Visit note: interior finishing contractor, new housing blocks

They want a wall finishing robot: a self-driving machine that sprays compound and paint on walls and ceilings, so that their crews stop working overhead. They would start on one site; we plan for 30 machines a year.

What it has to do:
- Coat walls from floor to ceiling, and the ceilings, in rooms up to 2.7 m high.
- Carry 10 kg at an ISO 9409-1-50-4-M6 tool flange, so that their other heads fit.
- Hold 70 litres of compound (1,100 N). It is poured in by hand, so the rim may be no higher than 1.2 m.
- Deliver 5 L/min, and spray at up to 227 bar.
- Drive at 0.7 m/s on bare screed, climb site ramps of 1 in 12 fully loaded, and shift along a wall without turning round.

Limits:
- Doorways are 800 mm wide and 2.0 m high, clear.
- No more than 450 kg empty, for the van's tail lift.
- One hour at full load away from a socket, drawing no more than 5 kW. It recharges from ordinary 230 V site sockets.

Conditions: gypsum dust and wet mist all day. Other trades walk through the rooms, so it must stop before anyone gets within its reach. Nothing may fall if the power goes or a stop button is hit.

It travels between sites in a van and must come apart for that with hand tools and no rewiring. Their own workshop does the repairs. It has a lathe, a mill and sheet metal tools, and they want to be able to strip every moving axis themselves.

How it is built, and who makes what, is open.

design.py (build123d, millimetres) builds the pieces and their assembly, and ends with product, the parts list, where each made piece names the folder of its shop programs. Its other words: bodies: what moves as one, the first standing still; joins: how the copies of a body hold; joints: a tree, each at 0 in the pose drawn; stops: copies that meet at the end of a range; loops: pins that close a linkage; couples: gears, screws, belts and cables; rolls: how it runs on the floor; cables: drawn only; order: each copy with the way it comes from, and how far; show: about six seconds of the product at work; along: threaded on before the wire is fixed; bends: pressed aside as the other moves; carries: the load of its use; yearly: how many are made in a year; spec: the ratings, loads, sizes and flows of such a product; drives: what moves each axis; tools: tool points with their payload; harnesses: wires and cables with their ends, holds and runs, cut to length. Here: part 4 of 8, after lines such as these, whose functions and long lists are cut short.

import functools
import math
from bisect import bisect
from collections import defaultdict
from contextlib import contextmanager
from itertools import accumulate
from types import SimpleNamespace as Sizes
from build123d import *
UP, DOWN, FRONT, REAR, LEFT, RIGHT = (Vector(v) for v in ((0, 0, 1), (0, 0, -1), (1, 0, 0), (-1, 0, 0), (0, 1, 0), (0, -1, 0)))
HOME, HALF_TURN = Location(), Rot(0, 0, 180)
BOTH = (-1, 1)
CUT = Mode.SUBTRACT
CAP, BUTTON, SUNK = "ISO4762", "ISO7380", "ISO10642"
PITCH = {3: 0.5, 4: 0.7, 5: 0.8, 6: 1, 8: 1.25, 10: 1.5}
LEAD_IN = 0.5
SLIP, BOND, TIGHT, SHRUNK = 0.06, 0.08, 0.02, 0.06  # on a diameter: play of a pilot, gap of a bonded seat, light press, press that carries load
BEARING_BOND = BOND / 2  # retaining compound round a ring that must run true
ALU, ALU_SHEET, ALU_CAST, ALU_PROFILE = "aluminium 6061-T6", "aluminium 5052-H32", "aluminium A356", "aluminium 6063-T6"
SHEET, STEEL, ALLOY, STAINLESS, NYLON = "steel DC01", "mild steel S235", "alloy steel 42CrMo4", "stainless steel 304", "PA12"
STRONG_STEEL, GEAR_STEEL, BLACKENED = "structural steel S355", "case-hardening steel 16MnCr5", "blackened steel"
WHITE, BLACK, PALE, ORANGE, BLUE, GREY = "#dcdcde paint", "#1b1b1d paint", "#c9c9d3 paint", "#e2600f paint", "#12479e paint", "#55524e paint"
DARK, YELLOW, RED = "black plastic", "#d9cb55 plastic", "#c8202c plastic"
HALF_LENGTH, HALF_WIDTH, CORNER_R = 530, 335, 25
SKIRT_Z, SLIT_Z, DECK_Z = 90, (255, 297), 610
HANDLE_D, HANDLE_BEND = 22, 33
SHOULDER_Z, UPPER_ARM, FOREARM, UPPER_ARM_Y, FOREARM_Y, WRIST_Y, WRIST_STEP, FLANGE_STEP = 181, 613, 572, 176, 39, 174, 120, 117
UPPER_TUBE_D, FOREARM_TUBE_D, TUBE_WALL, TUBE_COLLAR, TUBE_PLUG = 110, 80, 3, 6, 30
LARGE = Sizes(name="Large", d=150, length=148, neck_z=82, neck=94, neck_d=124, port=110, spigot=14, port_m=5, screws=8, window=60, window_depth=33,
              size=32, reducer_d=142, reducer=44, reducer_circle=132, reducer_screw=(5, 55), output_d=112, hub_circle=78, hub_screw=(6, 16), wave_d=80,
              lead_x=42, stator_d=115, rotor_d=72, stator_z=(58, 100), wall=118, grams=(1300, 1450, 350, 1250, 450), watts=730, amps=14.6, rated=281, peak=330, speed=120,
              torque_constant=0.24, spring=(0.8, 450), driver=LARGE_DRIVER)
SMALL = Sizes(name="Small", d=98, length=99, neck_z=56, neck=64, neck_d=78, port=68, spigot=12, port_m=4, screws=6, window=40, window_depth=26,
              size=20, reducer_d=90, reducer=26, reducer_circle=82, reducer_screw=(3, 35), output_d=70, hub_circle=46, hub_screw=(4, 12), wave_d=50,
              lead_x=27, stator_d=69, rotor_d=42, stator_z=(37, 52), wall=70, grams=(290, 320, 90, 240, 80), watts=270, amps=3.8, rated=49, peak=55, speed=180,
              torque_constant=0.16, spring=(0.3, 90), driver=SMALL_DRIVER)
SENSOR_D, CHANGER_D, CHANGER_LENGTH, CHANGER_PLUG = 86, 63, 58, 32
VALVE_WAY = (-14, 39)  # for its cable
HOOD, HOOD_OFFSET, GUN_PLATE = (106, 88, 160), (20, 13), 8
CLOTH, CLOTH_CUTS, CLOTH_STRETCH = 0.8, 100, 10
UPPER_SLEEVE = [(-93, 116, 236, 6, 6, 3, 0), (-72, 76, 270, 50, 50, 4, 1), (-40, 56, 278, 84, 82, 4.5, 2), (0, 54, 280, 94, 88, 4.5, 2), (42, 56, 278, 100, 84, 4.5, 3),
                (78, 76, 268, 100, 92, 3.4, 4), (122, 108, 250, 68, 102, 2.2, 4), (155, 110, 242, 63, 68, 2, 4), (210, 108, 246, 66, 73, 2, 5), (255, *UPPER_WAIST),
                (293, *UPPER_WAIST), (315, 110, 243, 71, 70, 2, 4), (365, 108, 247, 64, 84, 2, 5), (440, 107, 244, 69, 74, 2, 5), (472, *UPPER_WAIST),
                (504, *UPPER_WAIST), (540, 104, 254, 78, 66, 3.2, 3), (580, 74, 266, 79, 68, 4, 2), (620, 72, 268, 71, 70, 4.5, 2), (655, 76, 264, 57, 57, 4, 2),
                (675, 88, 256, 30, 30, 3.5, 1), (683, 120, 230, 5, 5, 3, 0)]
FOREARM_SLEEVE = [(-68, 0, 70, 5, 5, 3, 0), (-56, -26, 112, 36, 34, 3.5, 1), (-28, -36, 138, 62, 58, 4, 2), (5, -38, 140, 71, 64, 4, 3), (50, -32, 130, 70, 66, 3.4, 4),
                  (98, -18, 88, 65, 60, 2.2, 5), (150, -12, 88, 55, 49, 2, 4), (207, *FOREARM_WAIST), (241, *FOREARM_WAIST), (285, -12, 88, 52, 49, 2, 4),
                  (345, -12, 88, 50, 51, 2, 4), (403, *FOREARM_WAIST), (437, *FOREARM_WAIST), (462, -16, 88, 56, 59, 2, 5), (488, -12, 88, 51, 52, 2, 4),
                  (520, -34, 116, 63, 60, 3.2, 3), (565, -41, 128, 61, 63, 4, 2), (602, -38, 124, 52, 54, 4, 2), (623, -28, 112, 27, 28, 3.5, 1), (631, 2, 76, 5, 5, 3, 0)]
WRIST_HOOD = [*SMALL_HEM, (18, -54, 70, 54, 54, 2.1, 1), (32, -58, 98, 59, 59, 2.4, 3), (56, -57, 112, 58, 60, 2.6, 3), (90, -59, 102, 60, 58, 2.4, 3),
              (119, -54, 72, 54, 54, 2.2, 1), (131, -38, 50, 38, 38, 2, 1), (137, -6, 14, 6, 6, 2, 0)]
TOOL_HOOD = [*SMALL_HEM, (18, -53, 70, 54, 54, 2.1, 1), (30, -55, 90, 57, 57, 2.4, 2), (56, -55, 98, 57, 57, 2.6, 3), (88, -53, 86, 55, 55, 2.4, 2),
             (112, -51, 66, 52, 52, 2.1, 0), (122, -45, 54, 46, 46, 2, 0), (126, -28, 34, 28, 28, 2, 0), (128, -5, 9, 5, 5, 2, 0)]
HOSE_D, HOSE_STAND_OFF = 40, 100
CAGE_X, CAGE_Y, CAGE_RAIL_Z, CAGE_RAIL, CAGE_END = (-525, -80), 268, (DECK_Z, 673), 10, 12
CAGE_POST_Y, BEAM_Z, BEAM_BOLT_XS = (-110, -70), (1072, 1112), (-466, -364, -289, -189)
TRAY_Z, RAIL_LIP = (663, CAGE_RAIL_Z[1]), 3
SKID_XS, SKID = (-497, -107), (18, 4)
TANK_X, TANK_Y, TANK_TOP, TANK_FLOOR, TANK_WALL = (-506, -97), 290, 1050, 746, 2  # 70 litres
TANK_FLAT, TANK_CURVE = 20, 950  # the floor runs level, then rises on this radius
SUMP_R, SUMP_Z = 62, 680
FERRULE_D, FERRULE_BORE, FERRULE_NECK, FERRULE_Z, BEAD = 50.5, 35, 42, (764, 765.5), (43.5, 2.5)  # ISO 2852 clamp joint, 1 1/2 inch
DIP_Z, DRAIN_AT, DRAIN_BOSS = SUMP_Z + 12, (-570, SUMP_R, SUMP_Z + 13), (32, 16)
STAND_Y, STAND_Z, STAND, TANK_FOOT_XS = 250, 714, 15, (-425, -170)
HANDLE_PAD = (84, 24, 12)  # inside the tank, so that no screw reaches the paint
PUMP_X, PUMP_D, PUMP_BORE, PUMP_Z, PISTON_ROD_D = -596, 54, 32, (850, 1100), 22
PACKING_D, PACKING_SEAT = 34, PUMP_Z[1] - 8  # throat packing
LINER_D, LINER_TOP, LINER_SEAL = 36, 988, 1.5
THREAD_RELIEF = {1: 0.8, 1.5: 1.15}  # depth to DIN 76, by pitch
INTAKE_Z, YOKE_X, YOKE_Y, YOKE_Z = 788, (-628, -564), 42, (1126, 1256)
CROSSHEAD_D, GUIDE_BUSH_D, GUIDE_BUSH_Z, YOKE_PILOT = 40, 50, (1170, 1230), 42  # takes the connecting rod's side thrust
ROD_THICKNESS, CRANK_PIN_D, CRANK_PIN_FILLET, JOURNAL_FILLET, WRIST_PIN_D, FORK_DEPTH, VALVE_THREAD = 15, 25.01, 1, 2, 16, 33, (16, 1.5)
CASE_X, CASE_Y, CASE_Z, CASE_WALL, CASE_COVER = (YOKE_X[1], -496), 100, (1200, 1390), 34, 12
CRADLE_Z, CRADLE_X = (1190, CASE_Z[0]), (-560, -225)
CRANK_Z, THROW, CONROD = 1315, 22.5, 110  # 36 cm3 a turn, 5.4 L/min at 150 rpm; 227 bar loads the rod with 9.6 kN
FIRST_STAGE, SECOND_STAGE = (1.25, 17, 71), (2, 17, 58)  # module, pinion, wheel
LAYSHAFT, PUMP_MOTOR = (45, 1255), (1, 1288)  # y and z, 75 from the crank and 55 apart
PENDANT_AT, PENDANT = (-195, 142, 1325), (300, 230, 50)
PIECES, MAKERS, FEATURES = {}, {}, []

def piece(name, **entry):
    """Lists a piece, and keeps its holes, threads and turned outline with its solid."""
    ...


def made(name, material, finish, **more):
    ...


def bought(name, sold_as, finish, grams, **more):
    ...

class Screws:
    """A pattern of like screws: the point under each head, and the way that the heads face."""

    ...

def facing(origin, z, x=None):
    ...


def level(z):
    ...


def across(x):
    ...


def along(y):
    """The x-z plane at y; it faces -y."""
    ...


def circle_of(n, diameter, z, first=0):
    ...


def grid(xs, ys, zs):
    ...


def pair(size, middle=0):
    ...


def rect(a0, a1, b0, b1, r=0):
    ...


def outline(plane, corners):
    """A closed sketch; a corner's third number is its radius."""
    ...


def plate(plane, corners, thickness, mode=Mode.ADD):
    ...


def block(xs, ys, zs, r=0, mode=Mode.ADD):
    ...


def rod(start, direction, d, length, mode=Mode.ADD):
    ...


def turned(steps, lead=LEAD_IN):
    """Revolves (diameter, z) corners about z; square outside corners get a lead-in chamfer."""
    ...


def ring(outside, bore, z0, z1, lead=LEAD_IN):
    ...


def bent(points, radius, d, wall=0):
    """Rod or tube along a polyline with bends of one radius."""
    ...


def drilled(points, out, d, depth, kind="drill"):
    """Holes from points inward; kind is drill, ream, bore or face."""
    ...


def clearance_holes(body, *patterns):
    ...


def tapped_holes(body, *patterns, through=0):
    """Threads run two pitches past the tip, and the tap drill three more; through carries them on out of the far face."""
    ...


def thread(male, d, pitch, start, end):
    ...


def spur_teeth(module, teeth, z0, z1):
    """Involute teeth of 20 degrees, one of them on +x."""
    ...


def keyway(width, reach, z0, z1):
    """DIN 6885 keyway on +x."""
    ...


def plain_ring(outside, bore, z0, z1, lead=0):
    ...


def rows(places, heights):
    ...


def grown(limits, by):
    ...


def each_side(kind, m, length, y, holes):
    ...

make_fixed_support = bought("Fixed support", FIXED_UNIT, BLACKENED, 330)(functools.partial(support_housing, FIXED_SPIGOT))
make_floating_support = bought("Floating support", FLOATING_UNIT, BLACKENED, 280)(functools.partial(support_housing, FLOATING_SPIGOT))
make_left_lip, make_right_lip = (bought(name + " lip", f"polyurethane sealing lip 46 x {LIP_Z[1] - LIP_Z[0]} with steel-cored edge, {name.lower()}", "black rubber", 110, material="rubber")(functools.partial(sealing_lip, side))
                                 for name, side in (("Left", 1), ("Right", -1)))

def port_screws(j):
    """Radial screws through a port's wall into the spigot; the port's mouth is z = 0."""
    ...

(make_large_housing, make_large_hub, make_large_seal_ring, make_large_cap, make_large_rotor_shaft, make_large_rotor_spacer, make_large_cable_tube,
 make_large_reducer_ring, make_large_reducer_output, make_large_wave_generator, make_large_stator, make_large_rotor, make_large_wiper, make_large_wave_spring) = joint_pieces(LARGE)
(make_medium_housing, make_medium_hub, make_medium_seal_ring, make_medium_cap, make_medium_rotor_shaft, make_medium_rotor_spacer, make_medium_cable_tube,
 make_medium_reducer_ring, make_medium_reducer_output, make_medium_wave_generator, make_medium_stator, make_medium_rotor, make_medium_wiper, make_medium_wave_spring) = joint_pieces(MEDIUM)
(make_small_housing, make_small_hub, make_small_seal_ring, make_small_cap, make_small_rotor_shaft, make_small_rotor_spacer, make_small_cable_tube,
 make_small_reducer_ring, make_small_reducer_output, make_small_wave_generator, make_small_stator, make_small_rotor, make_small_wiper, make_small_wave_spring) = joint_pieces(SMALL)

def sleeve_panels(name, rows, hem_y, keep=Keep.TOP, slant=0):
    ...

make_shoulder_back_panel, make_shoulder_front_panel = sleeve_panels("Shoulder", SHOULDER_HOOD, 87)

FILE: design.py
make_upper_arm_back_panel, make_upper_arm_front_panel = sleeve_panels("Upper arm", UPPER_SLEEVE, 89, Keep.BOTTOM, slant=0.9)
make_forearm_back_panel, make_forearm_front_panel = sleeve_panels("Forearm", FOREARM_SLEEVE, 100)
make_wrist_back_panel, make_wrist_front_panel = sleeve_panels("Wrist", WRIST_HOOD, 70)
make_cuff_back_panel, make_cuff_front_panel = sleeve_panels("Cuff", TOOL_HOOD, SMALL.neck + 0.2)


def band(tube_d, width=12):
    bore = tube_d + 0.2 + 2 * CLOTH
    with BuildPart() as clamp:
        ring(bore + 1.6, bore, *pair(width / 2), lead=0)
        block(pair(0.7 * width), (bore / 2 + 0.4, bore / 2 + 3.5), pair(width / 2), 1)
    return clamp.part


@bought("Shoulder tie", "cable tie 530 x 4.8", YELLOW, 3, flexible=True)
def make_shoulder_tie():
    return band(LARGE.d, 4.8)


@bought("Wrist tie", "cable tie 370 x 4.8", YELLOW, 2, flexible=True)
def make_wrist_tie():
    return band(SMALL.d, 4.8)


@bought("Upper arm band", "hose holder 40 on a band clamp 120", "stainless steel", 32, flexible=True)
def make_upper_arm_band():
    return band(UPPER_TUBE_D)


@bought("Forearm band", "hose holder 40 on a band clamp 90", "stainless steel", 24, flexible=True)
def make_forearm_band():
    return band(FOREARM_TUBE_D)


def hose_holder(tube_d):
    with BuildPart() as holder:
        block((tube_d / 2 - 4, tube_d / 2 + 16), pair(20), pair(14), 3)
        block((tube_d / 2, HOSE_STAND_OFF + 42), pair(7), pair(9), 3)
        rod((HOSE_STAND_OFF, 0, -13), UP, HOSE_D + 18, 26)
        rod((HOSE_STAND_OFF, 0, -13), UP, HOSE_D + 2, 26, CUT)
        rod((0, 0, -14), UP, tube_d + 1.8 + 2 * CLOTH, 28, CUT)
    return holder.part


@bought("Upper arm hose holder", "hose holder 40 on a band clamp 120", DARK, 70)
def make_upper_arm_hose_holder():
    return hose_holder(UPPER_TUBE_D)


@bought("Forearm hose holder", "hose holder 40 on a band clamp 90", DARK, 75)
def make_forearm_hose_holder():
    return hose_holder(FOREARM_TUBE_D)


# ---------------------------------------------------------------- tool, along z from the flange (ISO 9409-1-50-4-M6)

SENSOR_LENGTH = FLANGE_STEP - SMALL.neck_z
SENSOR_MOUTH = Pos(0, 0, -SENSOR_LENGTH) * Rot(180, 0, 0)
FLANGE_SCREWS = Screws(SUNK, 6, 16, UP, circle_of(4, 50, 8, 45))
CHANGER_LOCK = Screws(CAP, 8, 25, REAR, [(-CHANGER_D / 2, 0, 22)])
GUN_PLATE_Z = (CHANGER_LENGTH, CHANGER_LENGTH + GUN_PLATE)
GUN_PLATE_SCREWS = Screws(SUNK, 5, 20, UP, circle_of(4, 48, GUN_PLATE_Z[1], 45))
GUN_AT, VALVE_AT, GUN_NOSE = Pos(*HOOD_OFFSET, 0), Pos(HOOD_OFFSET[0] + 20, HOOD_OFFSET[1] + 31, 0) * Rot(0, 0, 90), CHANGER_LENGTH + HOOD[2]
GUN_SCREWS = Screws(CAP, 5, 16, DOWN, [(x - HOOD_OFFSET[0], y - HOOD_OFFSET[1], CHANGER_LENGTH) for x, y in ((3, 9), (9, -3.5))])
VALVE_SCREWS = Screws(SUNK, 5, 16, DOWN, grid([0], pair(10), [CHANGER_LENGTH]))
HOOD_SCREWS = Screws(BUTTON, 4, 10, [RIGHT, LEFT] * 2, grid(pair(20, HOOD_OFFSET[0]), pair(HOOD[1] / 2, HOOD_OFFSET[1]), [sum(GUN_PLATE_Z) / 2]), BLACKENED)


@bought("Force sensor", "six-axis force and torque sensor 300 N 30 N m, 48 V, CAN, 24 V tool output, with ISO 9409-1-50-4-M6 flange", "aluminium", 450)
def make_force_sensor():
    z, j = -SENSOR_LENGTH, SMALL
    with BuildPart() as sensor:
        turned([(j.port, z), (j.neck_d, z), (j.neck_d, z + 13), (SENSOR_D, z + 13), (SENSOR_D, -5), (63, -5), (63, 0), (31.5, 0), (31.5, -6), (0, -6), (0, -18), (j.port, -18)])
        drilled([(25, 0, 0)], UP, 6, 6)
        clearance_holes(sensor, port_screws(j).at(SENSOR_MOUTH))
        tapped_holes(sensor, FLANGE_SCREWS)
    return sensor.part


@bought("Wrist strap", "cable strap clip 86 x 14", "#15314e plastic", 12)
def make_wrist_strap():
    with BuildPart() as strap:
        ring(SENSOR_D + 4, SENSOR_D, -19, -5)
        block((-SENSOR_D / 2 - 10, -SENSOR_D / 2 - 1), pair(9), (-19, -5), 2)
    return strap.part


@piece("Flange dowel", bought="ISO2338 6x12")
def make_flange_dowel():
    return plain_ring(6, 0, 0, 12, 0.6)


@made("Changer plug", STAINLESS, "stainless steel")
def make_changer_plug():
    pilot, plug = 31.5 - SLIP, CHANGER_PLUG - SLIP
    with BuildPart() as changer:
        turned([(0, -5), (pilot, -5), (pilot, 0), (68, 0), (68, 8), (plug, 8), (plug, 34), (0, 34)])
        drilled([(25, 0, 8)], UP, 6.1, 8)
        clearance_holes(changer, FLANGE_SCREWS)
        tapped_holes(changer, CHANGER_LOCK)
    return changer.part


@made("Changer socket", ALU, "aluminium")
def make_changer_socket():
    with BuildPart() as changer:
        ring(CHANGER_D, CHANGER_PLUG, 8, CHANGER_LENGTH)
        clearance_holes(changer, CHANGER_LOCK)
        tapped_holes(changer, GUN_PLATE_SCREWS)
    return changer.part


def hood_block(inset, zs, mode=Mode.ADD):
    block(pair(HOOD[0] / 2 - inset, HOOD_OFFSET[0]), pair(HOOD[1] / 2 - inset, HOOD_OFFSET[1]), zs, 4.5 - inset, mode)


@made("Gun plate", ALU, BLACK)
def make_gun_plate():
    with BuildPart() as base:
        hood_block(2.8, GUN_PLATE_Z)
        rod((*VALVE_WAY, CHANGER_LENGTH), UP, 15, GUN_PLATE, CUT)
        clearance_holes(base, GUN_PLATE_SCREWS, GUN_SCREWS.at(GUN_AT), VALVE_SCREWS.at(VALVE_AT))
        tapped_holes(base, HOOD_SCREWS)
    return base.part


@made("Gun hood", NYLON, DARK)
def make_gun_hood():
    with BuildPart() as hood:
        hood_block(0, (CHANGER_LENGTH, GUN_NOSE))
        hood_block(2.5, (CHANGER_LENGTH, GUN_NOSE - 2.5), CUT)
        rod((*HOOD_OFFSET, GUN_NOSE), DOWN, 26, 3, CUT)
        plate(across(HOOD_OFFSET[0] - HOOD[0] / 2), rect(*pair(20, HOOD_OFFSET[1]), CHANGER_LENGTH - 10, CHANGER_LENGTH + 95, 8), 3, CUT)  # for the hoses
        clearance_holes(hood, HOOD_SCREWS)
    return hood.part


@bought("Spray gun", "automatic airless gun 275 bar, air-opened needle with return spring", "stainless steel", 750)
def make_spray_gun():
    z = GUN_PLATE_Z[1]
    with BuildPart() as gun:
        block(pair(22), pair(22), (z, z + 85), 4)
        turned([(0, z + 85), (34, z + 85), (34, GUN_NOSE - 10), (22.2, GUN_NOSE - 10), (22.2, GUN_NOSE + 14), (0, GUN_NOSE + 14)], lead=0)
        thread(True, 22.2, 1.814, (0, 0, GUN_NOSE), (0, 0, GUN_NOSE + 14))  # 7/8-14
        tapped_holes(gun, GUN_SCREWS)
    return gun.part


@bought("Gun valve", "3/2 solenoid air valve 24 V 2 W", DARK, 80)
def make_gun_valve():
    with BuildPart() as valve:
        block(pair(9), pair(16), (GUN_PLATE_Z[1], GUN_PLATE_Z[1] + 50), 2)
        tapped_holes(valve, VALVE_SCREWS)
    return valve.part


@bought("Tip guard", "tip guard 7/8-14 with reversible tip and seal", "#1740a8 plastic", 70)
def make_tip_guard():
    with BuildPart() as guard:
        turned([(22.2, 2), (31, 2), (31, 16), (25, 18), (25, 36), (0, 36), (0, 14), (22.2, 14)])
        rod((0, 0, 27), LEFT, 10, 30)
        plate(along(34), [(-16, 22, 3), (22, 27, 1), (-16, 36, 3)], 6)
        for side in BOTH:
            with BuildSketch(Plane((side * 17, 0, 49), LEFT, (side * 0.85, 0, -0.5))) as loop:
                Circle(19)
                Circle(13, mode=CUT)
            extrude(loop.sketch, 2.5, both=True)
        thread(False, 22.2, 1.814, (0, 0, 2), (0, 0, 14))
    return guard.part


# ---------------------------------------------------------------- cage and tank

CAGE_INSIDE = (CAGE_X[0] + CAGE_END, CAGE_X[1] - CAGE_END)
CAGE_ENDS = [HOME, Pos(CAGE_INSIDE[1] - CAGE_X[0], 0, 0)]
BEAM_MIDDLE, TRAY_MIDDLE, CRADLE_SIDE_Y = sum(BEAM_Z) / 2, sum(TRAY_Z) / 2, (CAGE_POST_Y[1], CAGE_POST_Y[1] + CAGE_END)
SKIDS = [Pos(x, 0, TRAY_Z[1]) for x in SKID_XS]
SKID_SCREWS = Screws(SUNK, 4, 12, UP, grid([0], (-235, -80, 80, 235), SKID[1:]))
CAGE_BOLTS = Screws(SUNK, 10, 75, UP, grid((-470, -130), pair(200), TRAY_Z[1:]))
CAGE_CORNER_SCREWS = each_side(BUTTON, 6, 25, CAGE_Y, rows((CAGE_X[0] + CAGE_END / 2, CAGE_X[1] - CAGE_END / 2), (626, 656)))
TRAY_SCREWS = each_side(BUTTON, 4, 20, CAGE_Y, rows([sum(CAGE_X) / 2 + x for x in (-125, 0, 125)], [TRAY_MIDDLE]))
CAGE_HANDLE_XS, CAGE_HANDLE_Z = (-462, -143), 645
LEDGE_SCREWS = Screws(BUTTON, 5, 20, REAR, grid(CAGE_X[:1], range(-140, 141, 70), [CAGE_HANDLE_Z]))
CAGE_HANDLE_SCREWS = Screws(CAP, 8, 20, LEFT, grid(CAGE_HANDLE_XS, [CAGE_RAIL - CAGE_Y], [CAGE_HANDLE_Z]))
CAGE_SIDES = [HOME, Pos(sum(CAGE_X), 0, 0) * HALF_TURN]
BEAM_SCREWS = [Screws(CAP, 8, 35, out, grid([x], [sum(CAGE_POST_Y) / 2], pair(10, BEAM_MIDDLE)), BLACKENED) for x, out in zip(CAGE_X, (REAR, FRONT))]
BEAM_BOLTS = Screws(CAP, 10, 55, RIGHT, grid(BEAM_BOLT_XS, [CAGE_POST_Y[0] - 2.5], [BEAM_MIDDLE]))
CRADLE_TOP_SCREWS = Screws(SUNK, 6, 25, UP, grid((-475, -400, -325, -250), [sum(CRADLE_SIDE_Y) / 2], CRADLE_Z[1:]))
RIBS = [Pos(x, 0, 0) for x in (-514, -290)]
CLEAT = 25
CLEATS = [Pos(0, CRADLE_SIDE_Y[1], 1157) * Rot(0, turn, 0) * Pos(CAGE_END / 2, 0, 0) for turn in (0, 180)]
CLEAT_SCREWS = Screws(CAP, 6, 25, RIGHT, [(CLEAT / 2, -CAGE_END, 0)]), Screws(CAP, 6, 35, FRONT, [(CLEAT, CLEAT / 2, -14)])
RIB_SIDE_SCREWS, RIB_CLEAT_SCREWS = (screws.at(*CLEATS) for screws in CLEAT_SCREWS)
RIB_TOP_SCREWS = Screws(SUNK, 6, 20, UP, grid([0], (0, 70), CRADLE_Z[1:]))
HORN_SCREWS = Screws(BUTTON, 5, 20, RIGHT, grid((-160, -143, -126), [CAGE_POST_Y[0] - 10], pair(13, BEAM_MIDDLE)))
HORN_PAD_SCREWS = Screws(BUTTON, 5, 20, RIGHT, grid([-97], [CAGE_POST_Y[0] - 10], range(1144, 1270, 30)))
PENDANT_POST_SCREWS = Screws(CAP, 5, 20, LEFT, grid((-330, -290, -250), [PENDANT_AT[1] + PENDANT[2] + 6], [sum(CRADLE_Z) / 2]))
PENDANT_PLACE = facing(Vector(PENDANT_AT) + LEFT * PENDANT[2], RIGHT, FRONT)
PENDANT_SCREWS = Screws(CAP, 5, 16, DOWN, grid((-120, -45), pair(50), [-6]))
CASE_FOOT_SCREWS = Screws(CAP, 8, 25, DOWN, grid([CASE_X[0] + 17], (-15, 15, 80), CRADLE_Z[:1]))
STRUT_STUDS = Screws(CAP, 8, 10, UP, grid((-492, -240), [-118], CRADLE_Z[1:]))
LEVER_STUDS = [Screws(CAP, 10, 14, RIGHT, [(x, CRADLE_SIDE_Y[0], 1175)]) for x in (-432, -546)]
TANK_HANDLES = [facing((-296, side * TANK_Y, 984), LEFT * side, FRONT * -side) for side in BOTH]
TANK_HANDLE_SCREWS = Screws(BUTTON, 4, 10, UP, grid((-32, 0, 32), [6], [2]))
TANK_FEET = Screws(CAP, 8, 20, DOWN, grid(TANK_FOOT_XS, pair(STAND_Y - STAND / 2), [STAND_Z]))
TANK_BACK_SCREWS = Screws(BUTTON, 4, 10, REAR, grid(TANK_X[:1], [240], pair(40, 932)), BLACKENED)
DRAIN, DRAIN_PORT = facing(DRAIN_AT, LEFT, UP), Screws(CAP, 20, 14, UP, [(0, 0, DRAIN_BOSS[1])], pitch=1.5)


@made("Cage end", ALU, BLACK)
def make_cage_end():
    y, (y0, y1), (z0, z1) = CAGE_Y - CAGE_RAIL, CAGE_POST_Y, CAGE_RAIL_Z
    with BuildPart() as end:
        plate(across(CAGE_X[0]), [(-y, z0), (y, z0), (y, z1), (y1, z1, 6), (y1, BEAM_Z[1]), (y0, BEAM_Z[1]), (-y, 730)], CAGE_END)
        clearance_holes(end, BEAM_SCREWS[0], LEDGE_SCREWS)
        tapped_holes(end, *CAGE_CORNER_SCREWS)
    return end.part


@made("Cage rail", ALU, BLACK)
def make_cage_rail():
    with BuildPart() as rail:
        plate(along(CAGE_RAIL - CAGE_Y), rect(*CAGE_X, CAGE_RAIL_Z[0], CAGE_RAIL_Z[1] + RAIL_LIP, 2), CAGE_RAIL)
        clearance_holes(rail, CAGE_CORNER_SCREWS[0], TRAY_SCREWS[0], CAGE_HANDLE_SCREWS)
    return rail.part


@made("Cage handle", "aluminium 6061-T4", ORANGE)
def make_cage_handle():
    (x0, x1), y = CAGE_HANDLE_XS, -HALF_WIDTH - 5 + HANDLE_D / 2
    with BuildPart() as handle:
        bent([(x, v, CAGE_HANDLE_Z) for x, v in ((x0, -CAGE_Y), (x0, y), (x1, y), (x1, -CAGE_Y))], HANDLE_BEND, HANDLE_D)
        tapped_holes(handle, CAGE_HANDLE_SCREWS)
    return handle.part


@made("Cage tray", ALU, WHITE)
def make_cage_tray():
    with BuildPart() as tray:
        block(CAGE_INSIDE, pair(CAGE_Y - CAGE_RAIL), TRAY_Z)
        block((-440, -165), pair(165), TRAY_Z, 30, CUT)
        clearance_holes(tray, CAGE_BOLTS)
        tapped_holes(tray, *TRAY_SCREWS)
        tapped_holes(tray, SKID_SCREWS.at(*SKIDS), through=2)
    return tray.part


@made("Tank skid", ALU, "aluminium")
def make_tank_skid():
    """The sump slides out on two of these, 1 above the rails' lips."""
    with BuildPart() as skid:
        block(pair(SKID[0] / 2), pair(CAGE_Y - CAGE_RAIL - 1), (0, SKID[1]), 3)
        clearance_holes(skid, SKID_SCREWS)
    return skid.part


@made("Tray ledge", ALU, "aluminium")
def make_tray_ledge():
    with BuildPart() as ledge:  # carries the tray's end
        block((CAGE_INSIDE[0], CAGE_INSIDE[0] + 10), pair(155), (TRAY_Z[0] - 30, TRAY_Z[0]))
        tapped_holes(ledge, LEDGE_SCREWS, through=2)
    return ledge.part


@made("Tray pillar", ALU, "aluminium")
def make_tray_pillar():
    return plain_ring(22, 12, DECK_Z, TRAY_Z[0])


@made("Cage beam", ALU, BLACK)
def make_cage_beam():
    with BuildPart() as beam:
        block(CAGE_INSIDE, CAGE_POST_Y, BEAM_Z)
        clearance_holes(beam, BEAM_BOLTS)
        tapped_holes(beam, *BEAM_SCREWS, HORN_SCREWS)
    return beam.part


@bought("Beam washer", "large washer ISO 7093 M10", "stainless steel", 12)
def make_beam_washer():
    return plain_ring(30, 10.5, -2.5, 0)


@made("Cage horn", ALU, BLACK)
def make_cage_horn():
    with BuildPart() as horn:
        plate(along(CAGE_POST_Y[0]), [(-172, BEAM_Z[0]), (CAGE_INSIDE[1] - 1, BEAM_Z[0]), (CAGE_INSIDE[1] - 1, BEAM_Z[1] + 2), (-87, BEAM_Z[1] + 2), (-87, 1274, 3), (-157, 1274, 3)], 10)
        clearance_holes(horn, HORN_SCREWS, HORN_PAD_SCREWS)
    return horn.part


@made("Horn rib", ALU, BLACK)
def make_horn_rib():
    with BuildPart() as rib:
        block((-107, -87), (CAGE_POST_Y[0], CAGE_POST_Y[0] + 20), (BEAM_Z[1] + 2, 1274))
        tapped_holes(rib, HORN_PAD_SCREWS)
    return rib.part


@made("Cradle side", ALU, BLACK)
def make_cradle_side():
    (x0, x1), top = CRADLE_X, CRADLE_Z[0]
    with BuildPart() as side:
        plate(along(CRADLE_SIDE_Y[1]), [(x0, top), (x0, 1135, 8), (-490, BEAM_Z[0], 8), (-170, BEAM_Z[0], 4), (-170, 1150, 8), (x1, 1150, 8), (x1, top)], CAGE_END)
        plate(along(CRADLE_SIDE_Y[1]), [(-445, 1134, 3), (-425, BEAM_Z[1], 6), (-325, BEAM_Z[1], 6), (-325, 1134, 6)], CAGE_END, CUT)
        clearance_holes(side, RIB_SIDE_SCREWS.at(*RIBS))
        tapped_holes(side, CRADLE_TOP_SCREWS)
        tapped_holes(side, BEAM_BOLTS, *LEVER_STUDS, through=6)
    return side.part


@made("Cradle rib", ALU, BLACK)
def make_cradle_rib():
    y, top = CRADLE_SIDE_Y[1], CRADLE_Z[0]
    with BuildPart() as rib:
        plate(across(-CAGE_END / 2), [(y, top), (y, 1115), (y + 35, 1115, 8), (120, top - 20, 4), (120, top)], CAGE_END)
        tapped_holes(rib, RIB_CLEAT_SCREWS, through=2)
        tapped_holes(rib, RIB_TOP_SCREWS)
    return rib.part


@made("Rib cleat", ALU, "aluminium")
def make_rib_cleat():
    with BuildPart() as cleat:
        block((0, CLEAT), (0, CLEAT), pair(CLEAT))
        clearance_holes(cleat, CLEAT_SCREWS[1])
        tapped_holes(cleat, CLEAT_SCREWS[0])
    return cleat.part


@made("Cradle plate", ALU, BLACK)
def make_cradle_plate():
    (x0, x1), far = CRADLE_X, PENDANT_AT[1] + PENDANT[2]
    with BuildPart() as top:
        plate(level(CRADLE_Z[0]), [(x0, -80, 4), (-510, -132, 8), (x1, -132, 8), (x1, far), (-350, far), (-400, 120, 20), (x0, 120, 8)], CRADLE_Z[1] - CRADLE_Z[0])
        block((-460, -330), (-30, 85), CRADLE_Z, 20, CUT)  # lets the motor's air out
        clearance_holes(top, CRADLE_TOP_SCREWS, RIB_TOP_SCREWS.at(*RIBS), CASE_FOOT_SCREWS)
        tapped_holes(top, PENDANT_POST_SCREWS, STRUT_STUDS)
    return top.part


# At work the rails' lips keep the tank's feet on the tray. To take the drained tank out, its clamp ring is unbolted and its feet are screwed in by 7:
# the sump comes down 3 onto the skids, the feet rise over the lip, and it slides out to the left, under the drain tube.
# So the cradle stays bolted to the beam, and its strut, lever and catch are drawn at rest
@bought("Gas strut", "gas strut 22 x 250 with M8 ball studs", BLACK, 260)
def make_gas_strut():
    (a, _), (b, _) = STRUT_STUDS.seats
    with BuildPart() as strut:
        rod(a + Vector(30, 0, 26), FRONT, 22, 150)
        rod(a + Vector(180, 0, 26), FRONT, 16, b.X - a.X - 210)
    return strut.part


@bought("Strut end", "gas strut 22 x 250 with M8 ball studs", "zinc steel", 40)
def make_strut_end():
    with BuildPart() as end:
        turned([(0, -10), (8, -10), (8, 0), (15, 0), (15, 6), (8, 8), (8, 15), (20, 15), (20, 36, 8), (0, 36)], lead=0)
        rod((0, 0, 26), FRONT, 13, 30)
        thread(True, 8, 1.25, (0, 0, 0), (0, 0, -10))
    return end.part


@bought("Cradle lever", "clamping lever M10 x 240", "#9a9a9c paint", 260)
def make_cradle_lever():
    with BuildPart() as lever:
        turned([(0, -11), (10, -11), (10, 0), (24, 0), (24, 76, 4), (0, 76)])
        rod((0, 0, 68), FRONT, 12, 240)
        thread(True, 10, 1.5, (0, 0, 0), (0, 0, -11))
    return lever.part


@bought("Cradle catch", "wing lever M10 x 50", RED, 30)
def make_cradle_catch():
    with BuildPart() as catch:
        turned([(0, -14), (10, -14), (10, 0), (16, 0), (16, 24), (0, 24)])
        block((-9, 46), pair(9), (20, 30), 6)
        thread(True, 10, 1.5, (0, 0, 0), (0, 0, -14))
    return catch.part


@made("Pendant post", ALU, BLACK)
def make_pendant_post():
    with BuildPart() as post:
        plate(along(PENDANT_AT[1] + PENDANT[2] + 6), rect(-345, CRADLE_X[1], CRADLE_Z[0] - 5, 1410, 6), 6)
        clearance_holes(post, PENDANT_POST_SCREWS, PENDANT_SCREWS.at(PENDANT_PLACE))
    return post.part


PENDANT_UNIT = "wireless operator pendant 12 inch, in its dock with charger and Wi-Fi access point, PoE 13 W"


@bought("Pendant", PENDANT_UNIT, "#c4c6c6 plastic", 1500)
def make_pendant():
    width, height, depth = PENDANT
    with BuildPart() as pendant:
        block(pair(width / 2), pair(height / 2), (0, depth), 8)
        block(pair(width / 2 - 35), pair(height / 2 - 20), (depth - 2, depth), mode=CUT)
        for x in (-10, 90):
            plate(across(x - 10), rect(height / 2 - 2, height / 2 + 13, 0, depth, 5), 20)
        tapped_holes(pendant, PENDANT_SCREWS)
    return pendant.part


@bought("Pendant screen", PENDANT_UNIT, DARK, 200)
def make_pendant_screen():
    width, height, depth = PENDANT
    with BuildPart() as screen:
        block(pair(width / 2 - 35), pair(height / 2 - 20), (depth - 2, depth))
    return screen.part


def tank_profile(y, width, lift, xs=TANK_X, top=TANK_TOP, mode=Mode.ADD):
    """All that lies over the tank floor's underside, raised by lift, from y toward -y."""
    start, r, z = TANK_X[0] + TANK_FLAT, TANK_CURVE - lift, TANK_FLOOR + lift
    end = (xs[1], z + r - math.sqrt(r * r - (xs[1] - start) ** 2))
    with BuildSketch(along(y)) as side:
        with BuildLine():
            Polyline(end, (xs[1], top), (xs[0], top), (xs[0], z), (start, z))
            TangentArc((start, z), end, tangent=(1, 0))
        make_face()
    extrude(side.sketch, width, dir=RIGHT, mode=mode)


def sump_outline(inset, zs, front, mode=Mode.ADD):
    r = SUMP_R - inset
    with BuildSketch(level(zs[0])) as plan:
        with BuildLine():
            sides = Polyline((PUMP_X, r), (front, r), (front, -r), (PUMP_X, -r))
            ThreePointArc(sides @ 1, (PUMP_X - r, 0), sides @ 0)
        make_face()
    extrude(plan.sketch, zs[1] - zs[0], dir=UP, mode=mode)


TANK_INSIDE_X, TANK_INSIDE_Y = grown(TANK_X, -TANK_WALL), TANK_Y - TANK_WALL
FLOOR_SWEEP = math.degrees(math.asin((TANK_INSIDE_X[1] - TANK_X[0] - TANK_FLAT) / TANK_CURVE))
FLOOR_END_Z = TANK_FLOOR + TANK_CURVE * (1 - math.cos(math.radians(FLOOR_SWEEP)))


@made("Tank floor", ALU_SHEET, PALE)
def make_tank_floor():
    zs, start = (TANK_FLOOR, TANK_FLOOR + TANK_WALL), TANK_X[0] + TANK_FLAT
    with BuildPart() as floor:
        block((TANK_X[0], start), pair(TANK_INSIDE_Y), zs)
        sump_outline(0, zs, start)
        for ys in ((-TANK_INSIDE_Y, TANK_WALL - SUMP_R), (SUMP_R - TANK_WALL, TANK_INSIDE_Y)):
            revolve(outline(across(start), rect(*ys, *zs)), Axis((start, 0, TANK_FLOOR + TANK_CURVE), RIGHT), FLOOR_SWEEP)
        rod((PUMP_X, 0, zs[0]), UP, 40, TANK_WALL, CUT)
    return floor.part


@made("Tank side", ALU_SHEET, PALE)
def make_tank_side():
    with BuildPart() as side:
        tank_profile(-TANK_INSIDE_Y, TANK_WALL, 0)
        clearance_holes(side, TANK_HANDLE_SCREWS.at(TANK_HANDLES[0]))
    return side.part


@made("Handle pad", ALU, PALE)
def make_handle_pad():
    width, height, thickness = HANDLE_PAD
    with BuildPart() as pad:
        block(pair(width / 2), pair(height / 2, TANK_HANDLE_SCREWS.seats[0][0].Y), (-TANK_WALL - thickness, -TANK_WALL), 4)
        tapped_holes(pad, TANK_HANDLE_SCREWS)
    return pad.part


@made("Tank back", ALU_SHEET, PALE)
def make_tank_back():
    with BuildPart() as back:
        block((TANK_X[0], TANK_INSIDE_X[0]), pair(TANK_INSIDE_Y), (TANK_FLOOR + TANK_WALL, TANK_TOP))
        clearance_holes(back, TANK_BACK_SCREWS)
    return back.part


@made("Accessory pad", ALU, PALE)
def make_accessory_pad():
    """Blind threads behind the tank's back, which two screws keep clean."""
    ((low, _), (high, _)), (_, width, thickness) = TANK_BACK_SCREWS.seats, HANDLE_PAD
    with BuildPart() as pad:
        plate(across(TANK_INSIDE_X[0]), rect(*pair(width / 2, low.Y), *grown((low.Z, high.Z), width / 2), 4), thickness)
        tapped_holes(pad, TANK_BACK_SCREWS)
    return pad.part


@made("Tank front", ALU_SHEET, PALE)
def make_tank_front():
    xs = (TANK_INSIDE_X[1], TANK_X[1])
    with BuildPart() as front:
        block(xs, pair(TANK_INSIDE_Y), (FLOOR_END_Z - 1, TANK_TOP))
        block(xs, pair(SUMP_R), (SUMP_Z, TANK_TOP))
    return front.part


@made("Sump wall", ALU_SHEET, PALE)
def make_sump_wall():
    zs = (SUMP_Z + TANK_WALL, TANK_TOP)
    with BuildPart() as wall:
        sump_outline(0, zs, TANK_INSIDE_X[1])
        sump_outline(TANK_WALL, zs, TANK_INSIDE_X[1], CUT)
        tank_profile(TANK_Y, 2 * TANK_Y, 0, (PUMP_X - 2 * SUMP_R, TANK_X[1]), mode=CUT)
        block(pair(7, DRAIN_AT[0]), pair(5, SUMP_R), (SUMP_Z, DRAIN_AT[2] + 7), mode=CUT)
    return wall.part


@made("Sump floor", ALU_SHEET, PALE)
def make_sump_floor():
    with BuildPart() as floor:
        sump_outline(0, (SUMP_Z, SUMP_Z + TANK_WALL), TANK_INSIDE_X[1])
    return floor.part


def ferrule(face, back):
    """Corners of a clamp ferrule from its neck to its bore; back is the way from its face, 1 or -1."""
    rim, slope = face + back * 2.85, (FERRULE_D - FERRULE_NECK) / 2 * math.tan(math.radians(20))
    return [(FERRULE_NECK, rim + back * slope), (FERRULE_D, rim), (FERRULE_D, face, 0), (FERRULE_BORE, face, 0)]


def bead_groove(face):
    with Locations((0, 0, face)):
        Torus(BEAD[0] / 2, BEAD[1] / 2, mode=CUT)


@made("Tank outlet", ALU, "aluminium")
def make_tank_outlet():
    """A dip tube, so that the pump draws from the floor of the sump."""
    z = TANK_FLOOR + TANK_WALL
    with BuildPart() as outlet:
        turned([(FERRULE_BORE, DIP_Z), (39.6, DIP_Z), (39.6, z), (FERRULE_NECK, z, 0), *ferrule(FERRULE_Z[0], -1)])
        bead_groove(FERRULE_Z[0])
    return outlet.part


@made("Drain boss", ALU, PALE)
def make_drain_boss():
    with BuildPart() as boss:
        ring(DRAIN_BOSS[0], 0, 0, DRAIN_BOSS[1])
        tapped_holes(boss, DRAIN_PORT)
    return boss.part


@bought("Drain valve", "angle ball valve DN 15, M20 x 1.5 with face seal, long lever", "stainless steel", 280)
def make_drain_valve():
    d, length, ball_z = DRAIN_PORT.m, DRAIN_PORT.length, 27
    with BuildPart() as valve:  # drawn shut, as one with its lever
        turned([(14, -length), (d, -length), (d, 0), (28, 0), (28, ball_z), (0, ball_z), (0, 10), (14, 10)])
        rod((-20, 0, ball_z), FRONT, 34, 38)
        rod((-40, 0, ball_z), FRONT, 20, 20)
        rod((-40, 0, ball_z), FRONT, 14, 26, CUT)
        rod((18, 0, ball_z), FRONT, 12, 16)
        plate(across(34), rect(*pair(8), ball_z - 9, ball_z + 150, 7), 3)
        thread(True, d, DRAIN_PORT.pitch, (0, 0, 0), (0, 0, -length))
    return valve.part


@made("Tank stand", ALU, PALE)
def make_tank_stand():
    side = along(STAND - STAND_Y)
    with BuildPart() as stand:
        plate(side, rect(TANK_X[0], -140, STAND_Z, TANK_TOP - 1), STAND)
        tank_profile(0, TANK_Y, 0, grown(TANK_X, 1), mode=CUT)
        plate(side, [(-345, STAND_Z + 20, 3), (-180, STAND_Z + 20, 6), (-180, 780, 6)], STAND, CUT)
        tapped_holes(stand, TANK_FEET)
    return stand.part


@bought("Tank foot", "levelling foot M8 x 45, class 8.8, 24 across", BLACKENED, 25)
def make_tank_foot():
    z = TRAY_Z[1] - STAND_Z
    with BuildPart() as foot:
        turned([(0, z), (24, z), (24, z + 6), (8, z + 14), (8, 12), (0, 12)])
        thread(True, 8, PITCH[8], (0, 0, z + 14), (0, 0, 12))
    return foot.part


@piece("Foot nut", bought="ISO4035 M8", finish=BLACKENED)
def make_foot_nut():
    with BuildPart() as nut:
        with BuildSketch():
            RegularPolygon(6.5, 6, major_radius=False)
            Circle(4, mode=CUT)
        extrude(amount=4)
    return nut.part


@bought("Tank handle", "spring-loaded chest handle 100", "stainless steel", 130)
def make_tank_handle():
    with BuildPart() as handle:
        plate(level(0), [(-46, 16, 5), (-46, -6, 4), (-30, -8), (-30, -32, 5), (30, -32, 5), (30, -8), (46, -6, 4), (46, 16, 5)], 2)
        block(pair(30), (-20, -8), (2, 12), 1)
        bent([(-29, -14, 7), (-44, -14, 7), (-54, -66, 7), (54, -66, 7), (44, -14, 7), (29, -14, 7)], 9, 8)
        clearance_holes(handle, TANK_HANDLE_SCREWS)
    return handle.part


# ---------------------------------------------------------------- pump; its shafts are built along z, which lies on +x


def on_shaft(y, z, turn=0):
    return facing((0, y, z), FRONT, LEFT) * Rot(0, 0, turn)


def bearing_to(a, b):
    return math.degrees(math.atan2(b[1] - a[1], b[0] - a[0]))


CRANK = (0, CRANK_Z)
GEAR_FLOOR, COVER_BACK = CASE_X[0] + CASE_WALL, CASE_X[1] + CASE_COVER
SECOND_X, FIRST_X = (GEAR_FLOOR + 1, GEAR_FLOOR + 20), (GEAR_FLOOR + 21, CASE_X[1] - 1)
CRANK_PIN, WRIST_PIN = (0, CRANK_Z + THROW), (0, CRANK_Z + THROW - CONROD)
PISTON_Z = 985
JOURNAL, WHEEL_SEAT, LAY_JOURNAL, LAY_BORE = 42.02, 25.01, 15.01, 22  # ground
LAY_SEAT, LAY_SHOULDER, LAY_RELIEF, LAY_KEY = LAY_BORE + 2 * TIGHT, 20, 28, (6, 7.5, grown(FIRST_X, -1))
LAY_BEARING = Sizes(bore=15, d=35, width=11, raceway=19.3, inner_rib=21.9, outer_rib=27.7, rollers=6, play=0.04)  # NJ 202 to ISO 15
LAY_FLOAT = 0.4  # end play between the two bearings' ribs
CRANK_BEARING_D, CRANK_BEARING_X, BIG_END_D, BIG_END_WIDTH = 80, (GEAR_FLOOR - 38, GEAR_FLOOR), 52, 23
CRANK_FLANGE = (114, 8)
CRANK_FLANGE_SEAT = CRANK_BEARING_X[0] + CRANK_FLANGE[1]
CRANK_FLANGE_SCREWS = Screws(CAP, 6, 25, DOWN, circle_of(6, 102, CRANK_BEARING_X[0]), BLACKENED)
CASE_COVER_SCREWS = Screws(SUNK, 6, 25, FRONT, [(COVER_BACK, y, z) for y, z in ((-85, 1220), (-25, 1213), (-85, 1335), (85, 1335), (-50, 1374), (50, 1374))])
PUMP_MOTOR_SCREWS = Screws(SUNK, 6, 25, DOWN, circle_of(4, 110, CASE_X[1], 10))
YOKE_SCREWS = Screws(CAP, 8, 80, REAR, grid(YOKE_X[:1], pair(YOKE_Y - 7.5), (1210, 1246)), BLACKENED)
YOKE_DOWELS = grid(CASE_X[:1], pair(YOKE_Y - 7.5), [1228])
COVER_DOWELS = [Vector(CASE_X[1], 70, 1356), Vector(CASE_X[1], -75, 1272)]
CRANK_END_SCREW = Screws(BUTTON, 8, 16, UP, [(0, 0, SECOND_X[1] + 3)])
CRANK_PIN_SCREW = Screws(BUTTON, 8, 16, DOWN, [(THROW, 0, PUMP_X - BIG_END_WIDTH / 2 - 3)])
COLLAR_SCREWS = Screws(CAP, 6, 20, DOWN, circle_of(4, 68, YOKE_Z[0] - 8, 45))
NOSE_SCREWS = Screws(CAP, 4, 16, REAR, grid([CASE_X[0] - 6], pair(72), [1335]))
SHROUD_SCREWS = Screws(BUTTON, 4, 10, [RIGHT, LEFT] * 2, [(CASE_X[1] + CASE_COVER / 2, y, z) for z in (1245, 1305) for y in pair(CASE_Y + 4)])
MANIFOLD_SCREWS = Screws(CAP, 6, 20, LEFT, grid([CASE_X[0] + 12], [CASE_Y + 8], (1230, 1252)))
PUMP_AXIS, MANIFOLD_AT = Pos(PUMP_X, 0, 0), Vector(-520, 145, 1106)
PAINT_OUTLET = Vector(-582, MANIFOLD_AT.Y, 1368)
RELIEF_PORT = Screws(CAP, 16, 12, LEFT, [MANIFOLD_AT + Vector(-51, 26, 0)], pitch=1.5)
HOOK = [(-619, 1178), (-638, 1178), (-664, 1136), (-706, 1188), (-738, 1158), (-756, 1166)]
HOOK_SCREWS = Screws(BUTTON, 6, 20, RIGHT, grid(HOOK[0][:1], [-YOKE_Y - 8], pair(11, HOOK[0][1])))
DRAIN_TUBE = [(-596, -150, 1272), (-530, -150, 1300), (-384, -200, 1067)]
DRAIN_CLIP_SCREWS = Screws(CAP, 4, 16, RIGHT, grid([-545], [-CASE_Y - 8], (1268, 1318)))


def case_outline(x, thickness):
    plate(across(x), [(-CASE_Y, CASE_Z[0], 8), (CASE_Y, CASE_Z[0], 8), (CASE_Y, CASE_Z[1], 46), (-CASE_Y, CASE_Z[1], 46)], thickness)


@made("Gear case", ALU, BLUE)
def make_gear_case():
    with BuildPart() as case:
        case_outline(CASE_X[0], CASE_X[1] - CASE_X[0])
        for at, d, floor in ((CRANK, 126, GEAR_FLOOR), (LAYSHAFT, 96, GEAR_FLOOR), (CRANK, CRANK_BEARING_D - 4 * TIGHT, CASE_X[0]),
                             (LAYSHAFT, LAY_BEARING.d + BEARING_BOND, GEAR_FLOOR - LAY_FLOAT - LAY_BEARING.width), (LAYSHAFT, LAY_RELIEF, GEAR_FLOOR - 12)):  # the last clears the bearing's inner ring
            drilled([(CASE_X[1], *at)], FRONT, d, CASE_X[1] - floor, "bore")
        drilled([(CASE_X[0], *CRANK)], REAR, CRANK_FLANGE[0] + 1, CRANK_FLANGE_SEAT - CASE_X[0], "face")
        drilled(YOKE_DOWELS, REAR, 8 - TIGHT, 16, "ream")
        drilled(COVER_DOWELS, FRONT, 8 - TIGHT, 12, "ream")
        tapped_holes(case, CASE_COVER_SCREWS, YOKE_SCREWS, CASE_FOOT_SCREWS, NOSE_SCREWS, MANIFOLD_SCREWS, DRAIN_CLIP_SCREWS, CRANK_FLANGE_SCREWS.at(on_shaft(*CRANK, 90)))
    return case.part

@made("Gear case cover", ALU, BLUE)
def make_gear_case_cover():
    with BuildPart() as cover:
        case_outline(CASE_X[1], CASE_COVER)
        drilled([(CASE_X[1], *LAYSHAFT)], REAR, LAY_BEARING.d + BEARING_BOND, LAY_BEARING.width, "bore")
        drilled([(CASE_X[1], *LAYSHAFT)], REAR, LAY_RELIEF, CASE_COVER, "bore")
        drilled([(CASE_X[1], *PUMP_MOTOR)], REAR, 40, CASE_COVER, "bore")
        drilled(COVER_DOWELS, REAR, 8 + TIGHT, 9, "ream")
        clearance_holes(cover, CASE_COVER_SCREWS, PUMP_MOTOR_SCREWS.at(on_shaft(*PUMP_MOTOR)))
        tapped_holes(cover, SHROUD_SCREWS)
    return cover.part


PINION_D = 23.7
PUMP_UNIT = "brushless pump motor 230 V 2.5 kW with its pressure control, thermal protector, fan and 17-tooth pinion shaft"


@bought("Pump motor", PUMP_UNIT, BLACK, 11450)
def make_pump_motor():
    x = COVER_BACK
    with BuildPart() as motor:
        turned([(PINION_D + 0.1, x - 4), (40 - SLIP, x - 4), (40 - SLIP, x), (126, x), (126, x + 190), (100, x + 200), (100, x + 240), (0, x + 240), (0, x + 60), (PINION_D + 0.1, x + 60)])
        tapped_holes(motor, PUMP_MOTOR_SCREWS)
    return motor.part


@bought("Pump motor shaft", PUMP_UNIT, "steel", 240)
def make_pump_motor_shaft():
    module, teeth, _ = FIRST_STAGE
    with BuildPart() as shaft:
        turned([(0, FIRST_X[0]), (PINION_D, FIRST_X[0]), (PINION_D, COVER_BACK + 59.9), (0, COVER_BACK + 59.9)], lead=0)
        spur_teeth(module, teeth, FIRST_X[0], FIRST_X[1] + 2)
    return shaft.part


@made("Layshaft", GEAR_STEEL, "steel")
def make_layshaft():
    """In one with the second pinion, whose roots bear 330 MPa at 227 bar. The first wheel's press fit alone carries twice the peak of 88 N m."""
    (module, teeth, _), d, shoulder, (x0, x1) = SECOND_STAGE, LAY_JOURNAL, LAY_SHOULDER, (SECOND_X[0], FIRST_X[0])
    tip = module * (teeth + 2)
    with BuildPart() as shaft:
        turned([(0, GEAR_FLOOR - 10), (d, GEAR_FLOOR - 10), (d, GEAR_FLOOR), (shoulder, GEAR_FLOOR), (shoulder, x0), (tip, x0), (tip, x1), (LAY_SEAT, x1), (LAY_SEAT, FIRST_X[1]),
                (shoulder, FIRST_X[1]), (shoulder, CASE_X[1]), (d, CASE_X[1]), (d, COVER_BACK - 1), (0, COVER_BACK - 1)], 0.3)
        spur_teeth(module, teeth, x0, x1)
        key_seat(*LAY_KEY, 4, CUT)
    return shaft.part


def key_seat(width, floor, zs, height, mode=Mode.ADD):
    """A DIN 6885 A key on +x, or its seat."""
    FEATURES.append(dict(kind="slot", width=width, floor=floor, zs=zs))
    with BuildSketch(across(floor)) as slot:
        with Locations((0, sum(zs) / 2)):
            SlotOverall(zs[1] - zs[0], width, rotation=90)
    extrude(slot.sketch, height, dir=FRONT, mode=mode)


@bought("Layshaft key", "parallel key DIN 6885 A 6 x 6 x 10", "steel", 2.5)
def make_layshaft_key():
    with BuildPart() as key:
        key_seat(*LAY_KEY, 6)
    return key.part


@bought("Crank key", "parallel key DIN 6885 A 8 x 7 x 16", "steel", 6)
def make_crank_key():
    with BuildPart() as key:
        key_seat(8, 8.5, (SECOND_X[0] + 1, SECOND_X[0] + 17), 7)
    return key.part


def keyed_gear(module, teeth, bore, xs, key):
    with BuildPart() as gear:
        ring(module * (teeth + 2), bore, *xs)
        spur_teeth(module, teeth, *xs)
        keyway(*key, *xs)
    return gear.part


@made("First wheel", GEAR_STEEL, "steel")
def make_first_wheel():
    return keyed_gear(FIRST_STAGE[0], FIRST_STAGE[2], LAY_BORE, FIRST_X, (6, 13.8))


@made("Crank wheel", GEAR_STEEL, "steel")
def make_crank_wheel():
    return keyed_gear(SECOND_STAGE[0], SECOND_STAGE[2], WHEEL_SEAT - SHRUNK, SECOND_X, (8, 15.8))


CRANK_WEB = (PUMP_X + BIG_END_WIDTH / 2 + 1, CRANK_BEARING_X[0] - 1.5)


@made("Crankshaft", ALLOY, "steel")
def make_crankshaft():
    """In one with its pin. At 227 bar the journal bends with 37 MPa and the pin with 72, each at a fillet."""
    (x0, x1), shoulder, neck, end = CRANK_WEB, CRANK_BEARING_X[0], SECOND_X[0] - 0.5, SECOND_X[1] - 0.3
    r, tip = CRANK_PIN_D / 2, PUMP_X - BIG_END_WIDTH / 2 + 0.3
    with BuildPart() as crank:
        turned([(0, tip), (88, tip), (88, x1), (54, x1), (54, shoulder), (JOURNAL, shoulder, JOURNAL_FILLET), (JOURNAL, neck), (WHEEL_SEAT, neck, 1), (WHEEL_SEAT, end), (0, end)])
        round_pin = [(r - 0.3, tip), (75, tip), (75, x0), (r + 3, x0), (r + 3, x0 - 1), (r, x0 - 1, CRANK_PIN_FILLET), (r, tip + 0.3)]
        revolve(outline(Plane((THROW, 0, 0), FRONT, RIGHT), round_pin), Axis((THROW, 0, 0), UP), mode=CUT)
        tapped_holes(crank, CRANK_END_SCREW, CRANK_PIN_SCREW)
        key_seat(8, 8.5, (SECOND_X[0] + 1, SECOND_X[0] + 17), 5, CUT)
    return crank.part


@bought("Wrist pin", "hardened dowel ISO 8734 16 x 35", "steel", 55)
def make_wrist_pin():
    return plain_ring(WRIST_PIN_D, 0, *pair(17.5, PUMP_X), 1)


CRANK_BEARING = "flanged hub bearing 42 x 80 x 38, sealed double-row tapered rollers, flange 114"  # C 60 kN a row: 3,700 hours at full pressure


@bought("Crank bearing inner", CRANK_BEARING, "steel", 350)
def make_crank_bearing_inner():
    return plain_ring(60, 42, *CRANK_BEARING_X, 2)


@bought("Crank bearing outer", CRANK_BEARING, "steel", 780)
def make_crank_bearing_outer():
    """The rod's moment about the flange, 350 N m, asks 2.3 kN of a screw that is drawn to 9 kN, so the ring neither rocks nor walks when the case is hot."""
    (x0, x1), flange = CRANK_BEARING_X, CRANK_FLANGE[0]
    with BuildPart() as outer:
        turned([(60.1, x0), (flange, x0), (flange, CRANK_FLANGE_SEAT), (CRANK_BEARING_D, CRANK_FLANGE_SEAT), (CRANK_BEARING_D, x1), (60.1, x1)])
        clearance_holes(outer, CRANK_FLANGE_SCREWS)
    return outer.part


@bought("Crank shim", "shim ring DIN 988 42 x 52 x 1", "steel", 6)
def make_crank_shim():
    return plain_ring(52, 42.1, GEAR_FLOOR, SECOND_X[0])


@bought("Crank washer", "large washer ISO 7094 M8", "zinc steel", 13)
def make_crank_washer():
    return plain_ring(28, 9, -3, 0)


@piece("Yoke dowel", bought="ISO2338 8x32")
def make_yoke_dowel():
    return plain_ring(8, 0, 0, 32, 0.8)


@piece("Cover dowel", bought="ISO2338 8x20")
def make_cover_dowel():
    return plain_ring(8, 0, 0, 20, 0.8)


LAY_UNIT = "separable cylindrical roller bearing NJ 202, 15 x 35 x 11"  # C 12.5 kN; it runs in the gears' grease


@bought("Layshaft bearing inner", LAY_UNIT, "steel", 12)
def make_layshaft_bearing_inner():
    """Its one rib, at z = 0, faces the gears."""
    b = LAY_BEARING
    rib = (b.width - b.rollers) / 2 - b.play
    with BuildPart() as inner:
        turned([(b.bore, 0), (b.inner_rib, 0), (b.inner_rib, rib), (b.raceway, rib), (b.raceway, b.width), (b.bore, b.width)])
    return inner.part


@bought("Layshaft bearing outer", LAY_UNIT, "steel", 36)
def make_layshaft_bearing_outer():
    b = LAY_BEARING
    under, (z0, z1) = b.raceway + b.play, pair(b.rollers / 2, b.width / 2)
    with BuildPart() as outer:  # the caged rollers stay in it, and are drawn as a ring
        turned([(b.outer_rib, 0), (b.d, 0), (b.d, b.width), (b.outer_rib, b.width), (b.outer_rib, z1), (under, z1), (under, z0), (b.outer_rib, z0)])
    return outer.part


SMALL_END_SEAT, BIG_END_SEAT = 20, BIG_END_D - 2 * TIGHT
BIG_END = "sealed spherical roller bearing 25 x 52 x 23"  # C 49 kN: 25,000 hours at full pressure


@bought("Small end bush", "graphite-plugged bronze bush 16 D8 x 20 r6 x 15", "bronze", 14)
def make_small_end_bush():
    return plain_ring(SMALL_END_SEAT + 2 * TIGHT, WRIST_PIN_D + 0.07, *pair(ROD_THICKNESS / 2), 0.3)  # pressing in closes it by 0.03


@bought("Big end bearing", BIG_END, "steel", 150)
def make_big_end_bearing():
    return plain_ring(BIG_END_D, 34.1, *pair(BIG_END_WIDTH / 2), LEAD_IN)


@bought("Big end race", BIG_END, "steel", 70)
def make_big_end_race():
    return plain_ring(34, 25, *pair(BIG_END_WIDTH / 2), CRANK_PIN_FILLET)


@bought("Crosshead bush", "graphite-plugged bronze bush 40 x 50 x 60", "bronze", 330)
def make_crosshead_bush():
    return plain_ring(GUIDE_BUSH_D + 4 * TIGHT, CROSSHEAD_D, *GUIDE_BUSH_Z, LEAD_IN)


@made("Connecting rod", "steel C45", "steel")
def make_connecting_rod():
    with BuildPart() as link:
        block((0, CONROD), pair(8), pair(ROD_THICKNESS / 2))
        for x, outside, seat, kind in ((0, 32, SMALL_END_SEAT, "ream"), (CONROD, BIG_END_D + 12, BIG_END_SEAT, "bore")):
            rod((x, 0, -ROD_THICKNESS / 2), UP, outside, ROD_THICKNESS)
            drilled([(x, 0, ROD_THICKNESS / 2)], UP, seat, ROD_THICKNESS, kind)
    return link.part


@made("Piston rod", STAINLESS, "chrome")
def make_piston_rod():
    d, head, top, seat = PISTON_ROD_D - SLIP, CROSSHEAD_D - SLIP, WRIST_PIN[1] + WRIST_PIN_D, VALVE_THREAD[0]
    with BuildPart() as piston:
        turned([(0, PISTON_Z), (d, PISTON_Z), (d, top - FORK_DEPTH - 10), (head, top - FORK_DEPTH - 10), (head, top), (0, top)])
        block(pair(ROD_THICKNESS / 2 + 0.2), pair(CROSSHEAD_D / 2), (top - FORK_DEPTH, top), mode=CUT)
        drilled([(CROSSHEAD_D / 2, 0, WRIST_PIN[1])], FRONT, WRIST_PIN_D - TIGHT, CROSSHEAD_D, "ream")
        tapped_holes(piston, Screws(CAP, VALVE_THREAD[0], seat, DOWN, [(0, 0, PISTON_Z)], pitch=VALVE_THREAD[1]))
        drilled([(0, 0, PISTON_Z)], DOWN, 13, seat + 12)  # the ball lifts 3.4
        drilled([(PISTON_ROD_D / 2, 0, PISTON_Z + seat + 8)], FRONT, 6, PISTON_ROD_D)
    return piston.part


@bought("Piston valve", "piston valve M16 x 1.5 with carbide seat, face seal and five V-packings for a 32 bore", "stainless steel", 90)
def make_piston_valve():
    """Only the packings touch the sleeve."""
    z, (d, pitch), body, lips = PISTON_Z, VALVE_THREAD, PUMP_BORE - 0.5, PUMP_BORE - SLIP
    with BuildPart() as valve:
        turned([(7, z - 26), (body, z - 26), (body, z - 22), (lips, z - 22), (lips, z - 4), (body, z - 4), (body, z), (d, z), (d, z + d), (7, z + d, 0)])
        thread(True, d, pitch, (0, 0, z), (0, 0, z + d))
    return valve.part


def ball(d):
    with BuildPart() as sphere:
        Sphere(d / 2)
    return sphere.part


@piece("Piston ball", bought="BALL 10", finish="stainless steel")
def make_piston_ball():
    return ball(10)


@piece("Intake ball", bought="BALL 22", finish="stainless steel")
def make_intake_ball():
    return ball(22)


# The lips of both packing sets press on rod and bore; only their glands' outline is drawn
@bought("Throat packing", "spring-loaded set of five V-packings 22 x 34 with glands, polyethylene and leather", "brown plastic", 25)
def make_throat_packing():
    return plain_ring(PACKING_D, PISTON_ROD_D, PACKING_SEAT, PUMP_Z[1] + 16, LEAD_IN)


CYLINDER_THREAD, CYLINDER_NECK, INLET_THREAD = (45, 1.5), 16, (33, 1.5)


def threaded_neck(d, pitch, end, shoulder):
    """A male thread on z, which runs out in a relief of two pitches at its shoulder."""
    last = shoulder + math.copysign(2 * pitch, end - shoulder)
    thread(True, d, pitch, (0, 0, end), (0, 0, last))
    revolve(outline(Plane.XZ, rect(d / 2 - THREAD_RELIEF[pitch], d / 2 + 1, *sorted((last, shoulder)))), Axis.Z, mode=CUT)


@made("Pump cylinder", STAINLESS, "#0d3a66 paint")
def make_pump_cylinder():
    (z0, z1), (d, pitch), neck = PUMP_Z, CYLINDER_THREAD, CYLINDER_NECK
    with BuildPart() as cylinder:
        turned([(LINER_D, z0 - neck), (d, z0 - neck), (d, z0 + 0.5), (PUMP_D, z0 + 0.5), (PUMP_D, z1), (d, z1), (d, z1 + neck), (PACKING_D, z1 + neck), (PACKING_D, PACKING_SEAT),
                (PUMP_BORE, PACKING_SEAT), (PUMP_BORE, LINER_TOP + LINER_SEAL, 0), (LINER_D, LINER_TOP + LINER_SEAL)], 0.3)
        threaded_neck(d, pitch, z0 - neck, z0 + 0.5)
        threaded_neck(d, pitch, z1 + neck, z1)
        tapped_holes(cylinder, OUTLET_PORT)
    return cylinder.part


@made("Pump sleeve", "stainless steel 420", "stainless steel")
def make_pump_sleeve():
    """The piston's packings run in it. Hardened to 52 HRC and honed; it drops out when the intake is unscrewed."""
    return plain_ring(LINER_D - SLIP, PUMP_BORE, INTAKE_FACE, LINER_TOP, LEAD_IN)


@bought("Sleeve seal", "PTFE sealing ring 32 x 36 x 1.7", "white plastic", 1)
def make_sleeve_seal():
    return plain_ring(LINER_D - SLIP, PUMP_BORE, LINER_TOP, LINER_TOP + LINER_SEAL)  # as the intake squeezes it


OUTLET_PORT = Screws(CAP, 12, 10, FRONT, [(PUMP_D / 2, 0, PUMP_Z[1] - 22)], pitch=1.5)  # DIN 3852 form C: a taper stud that seals in its thread, drawn parallel
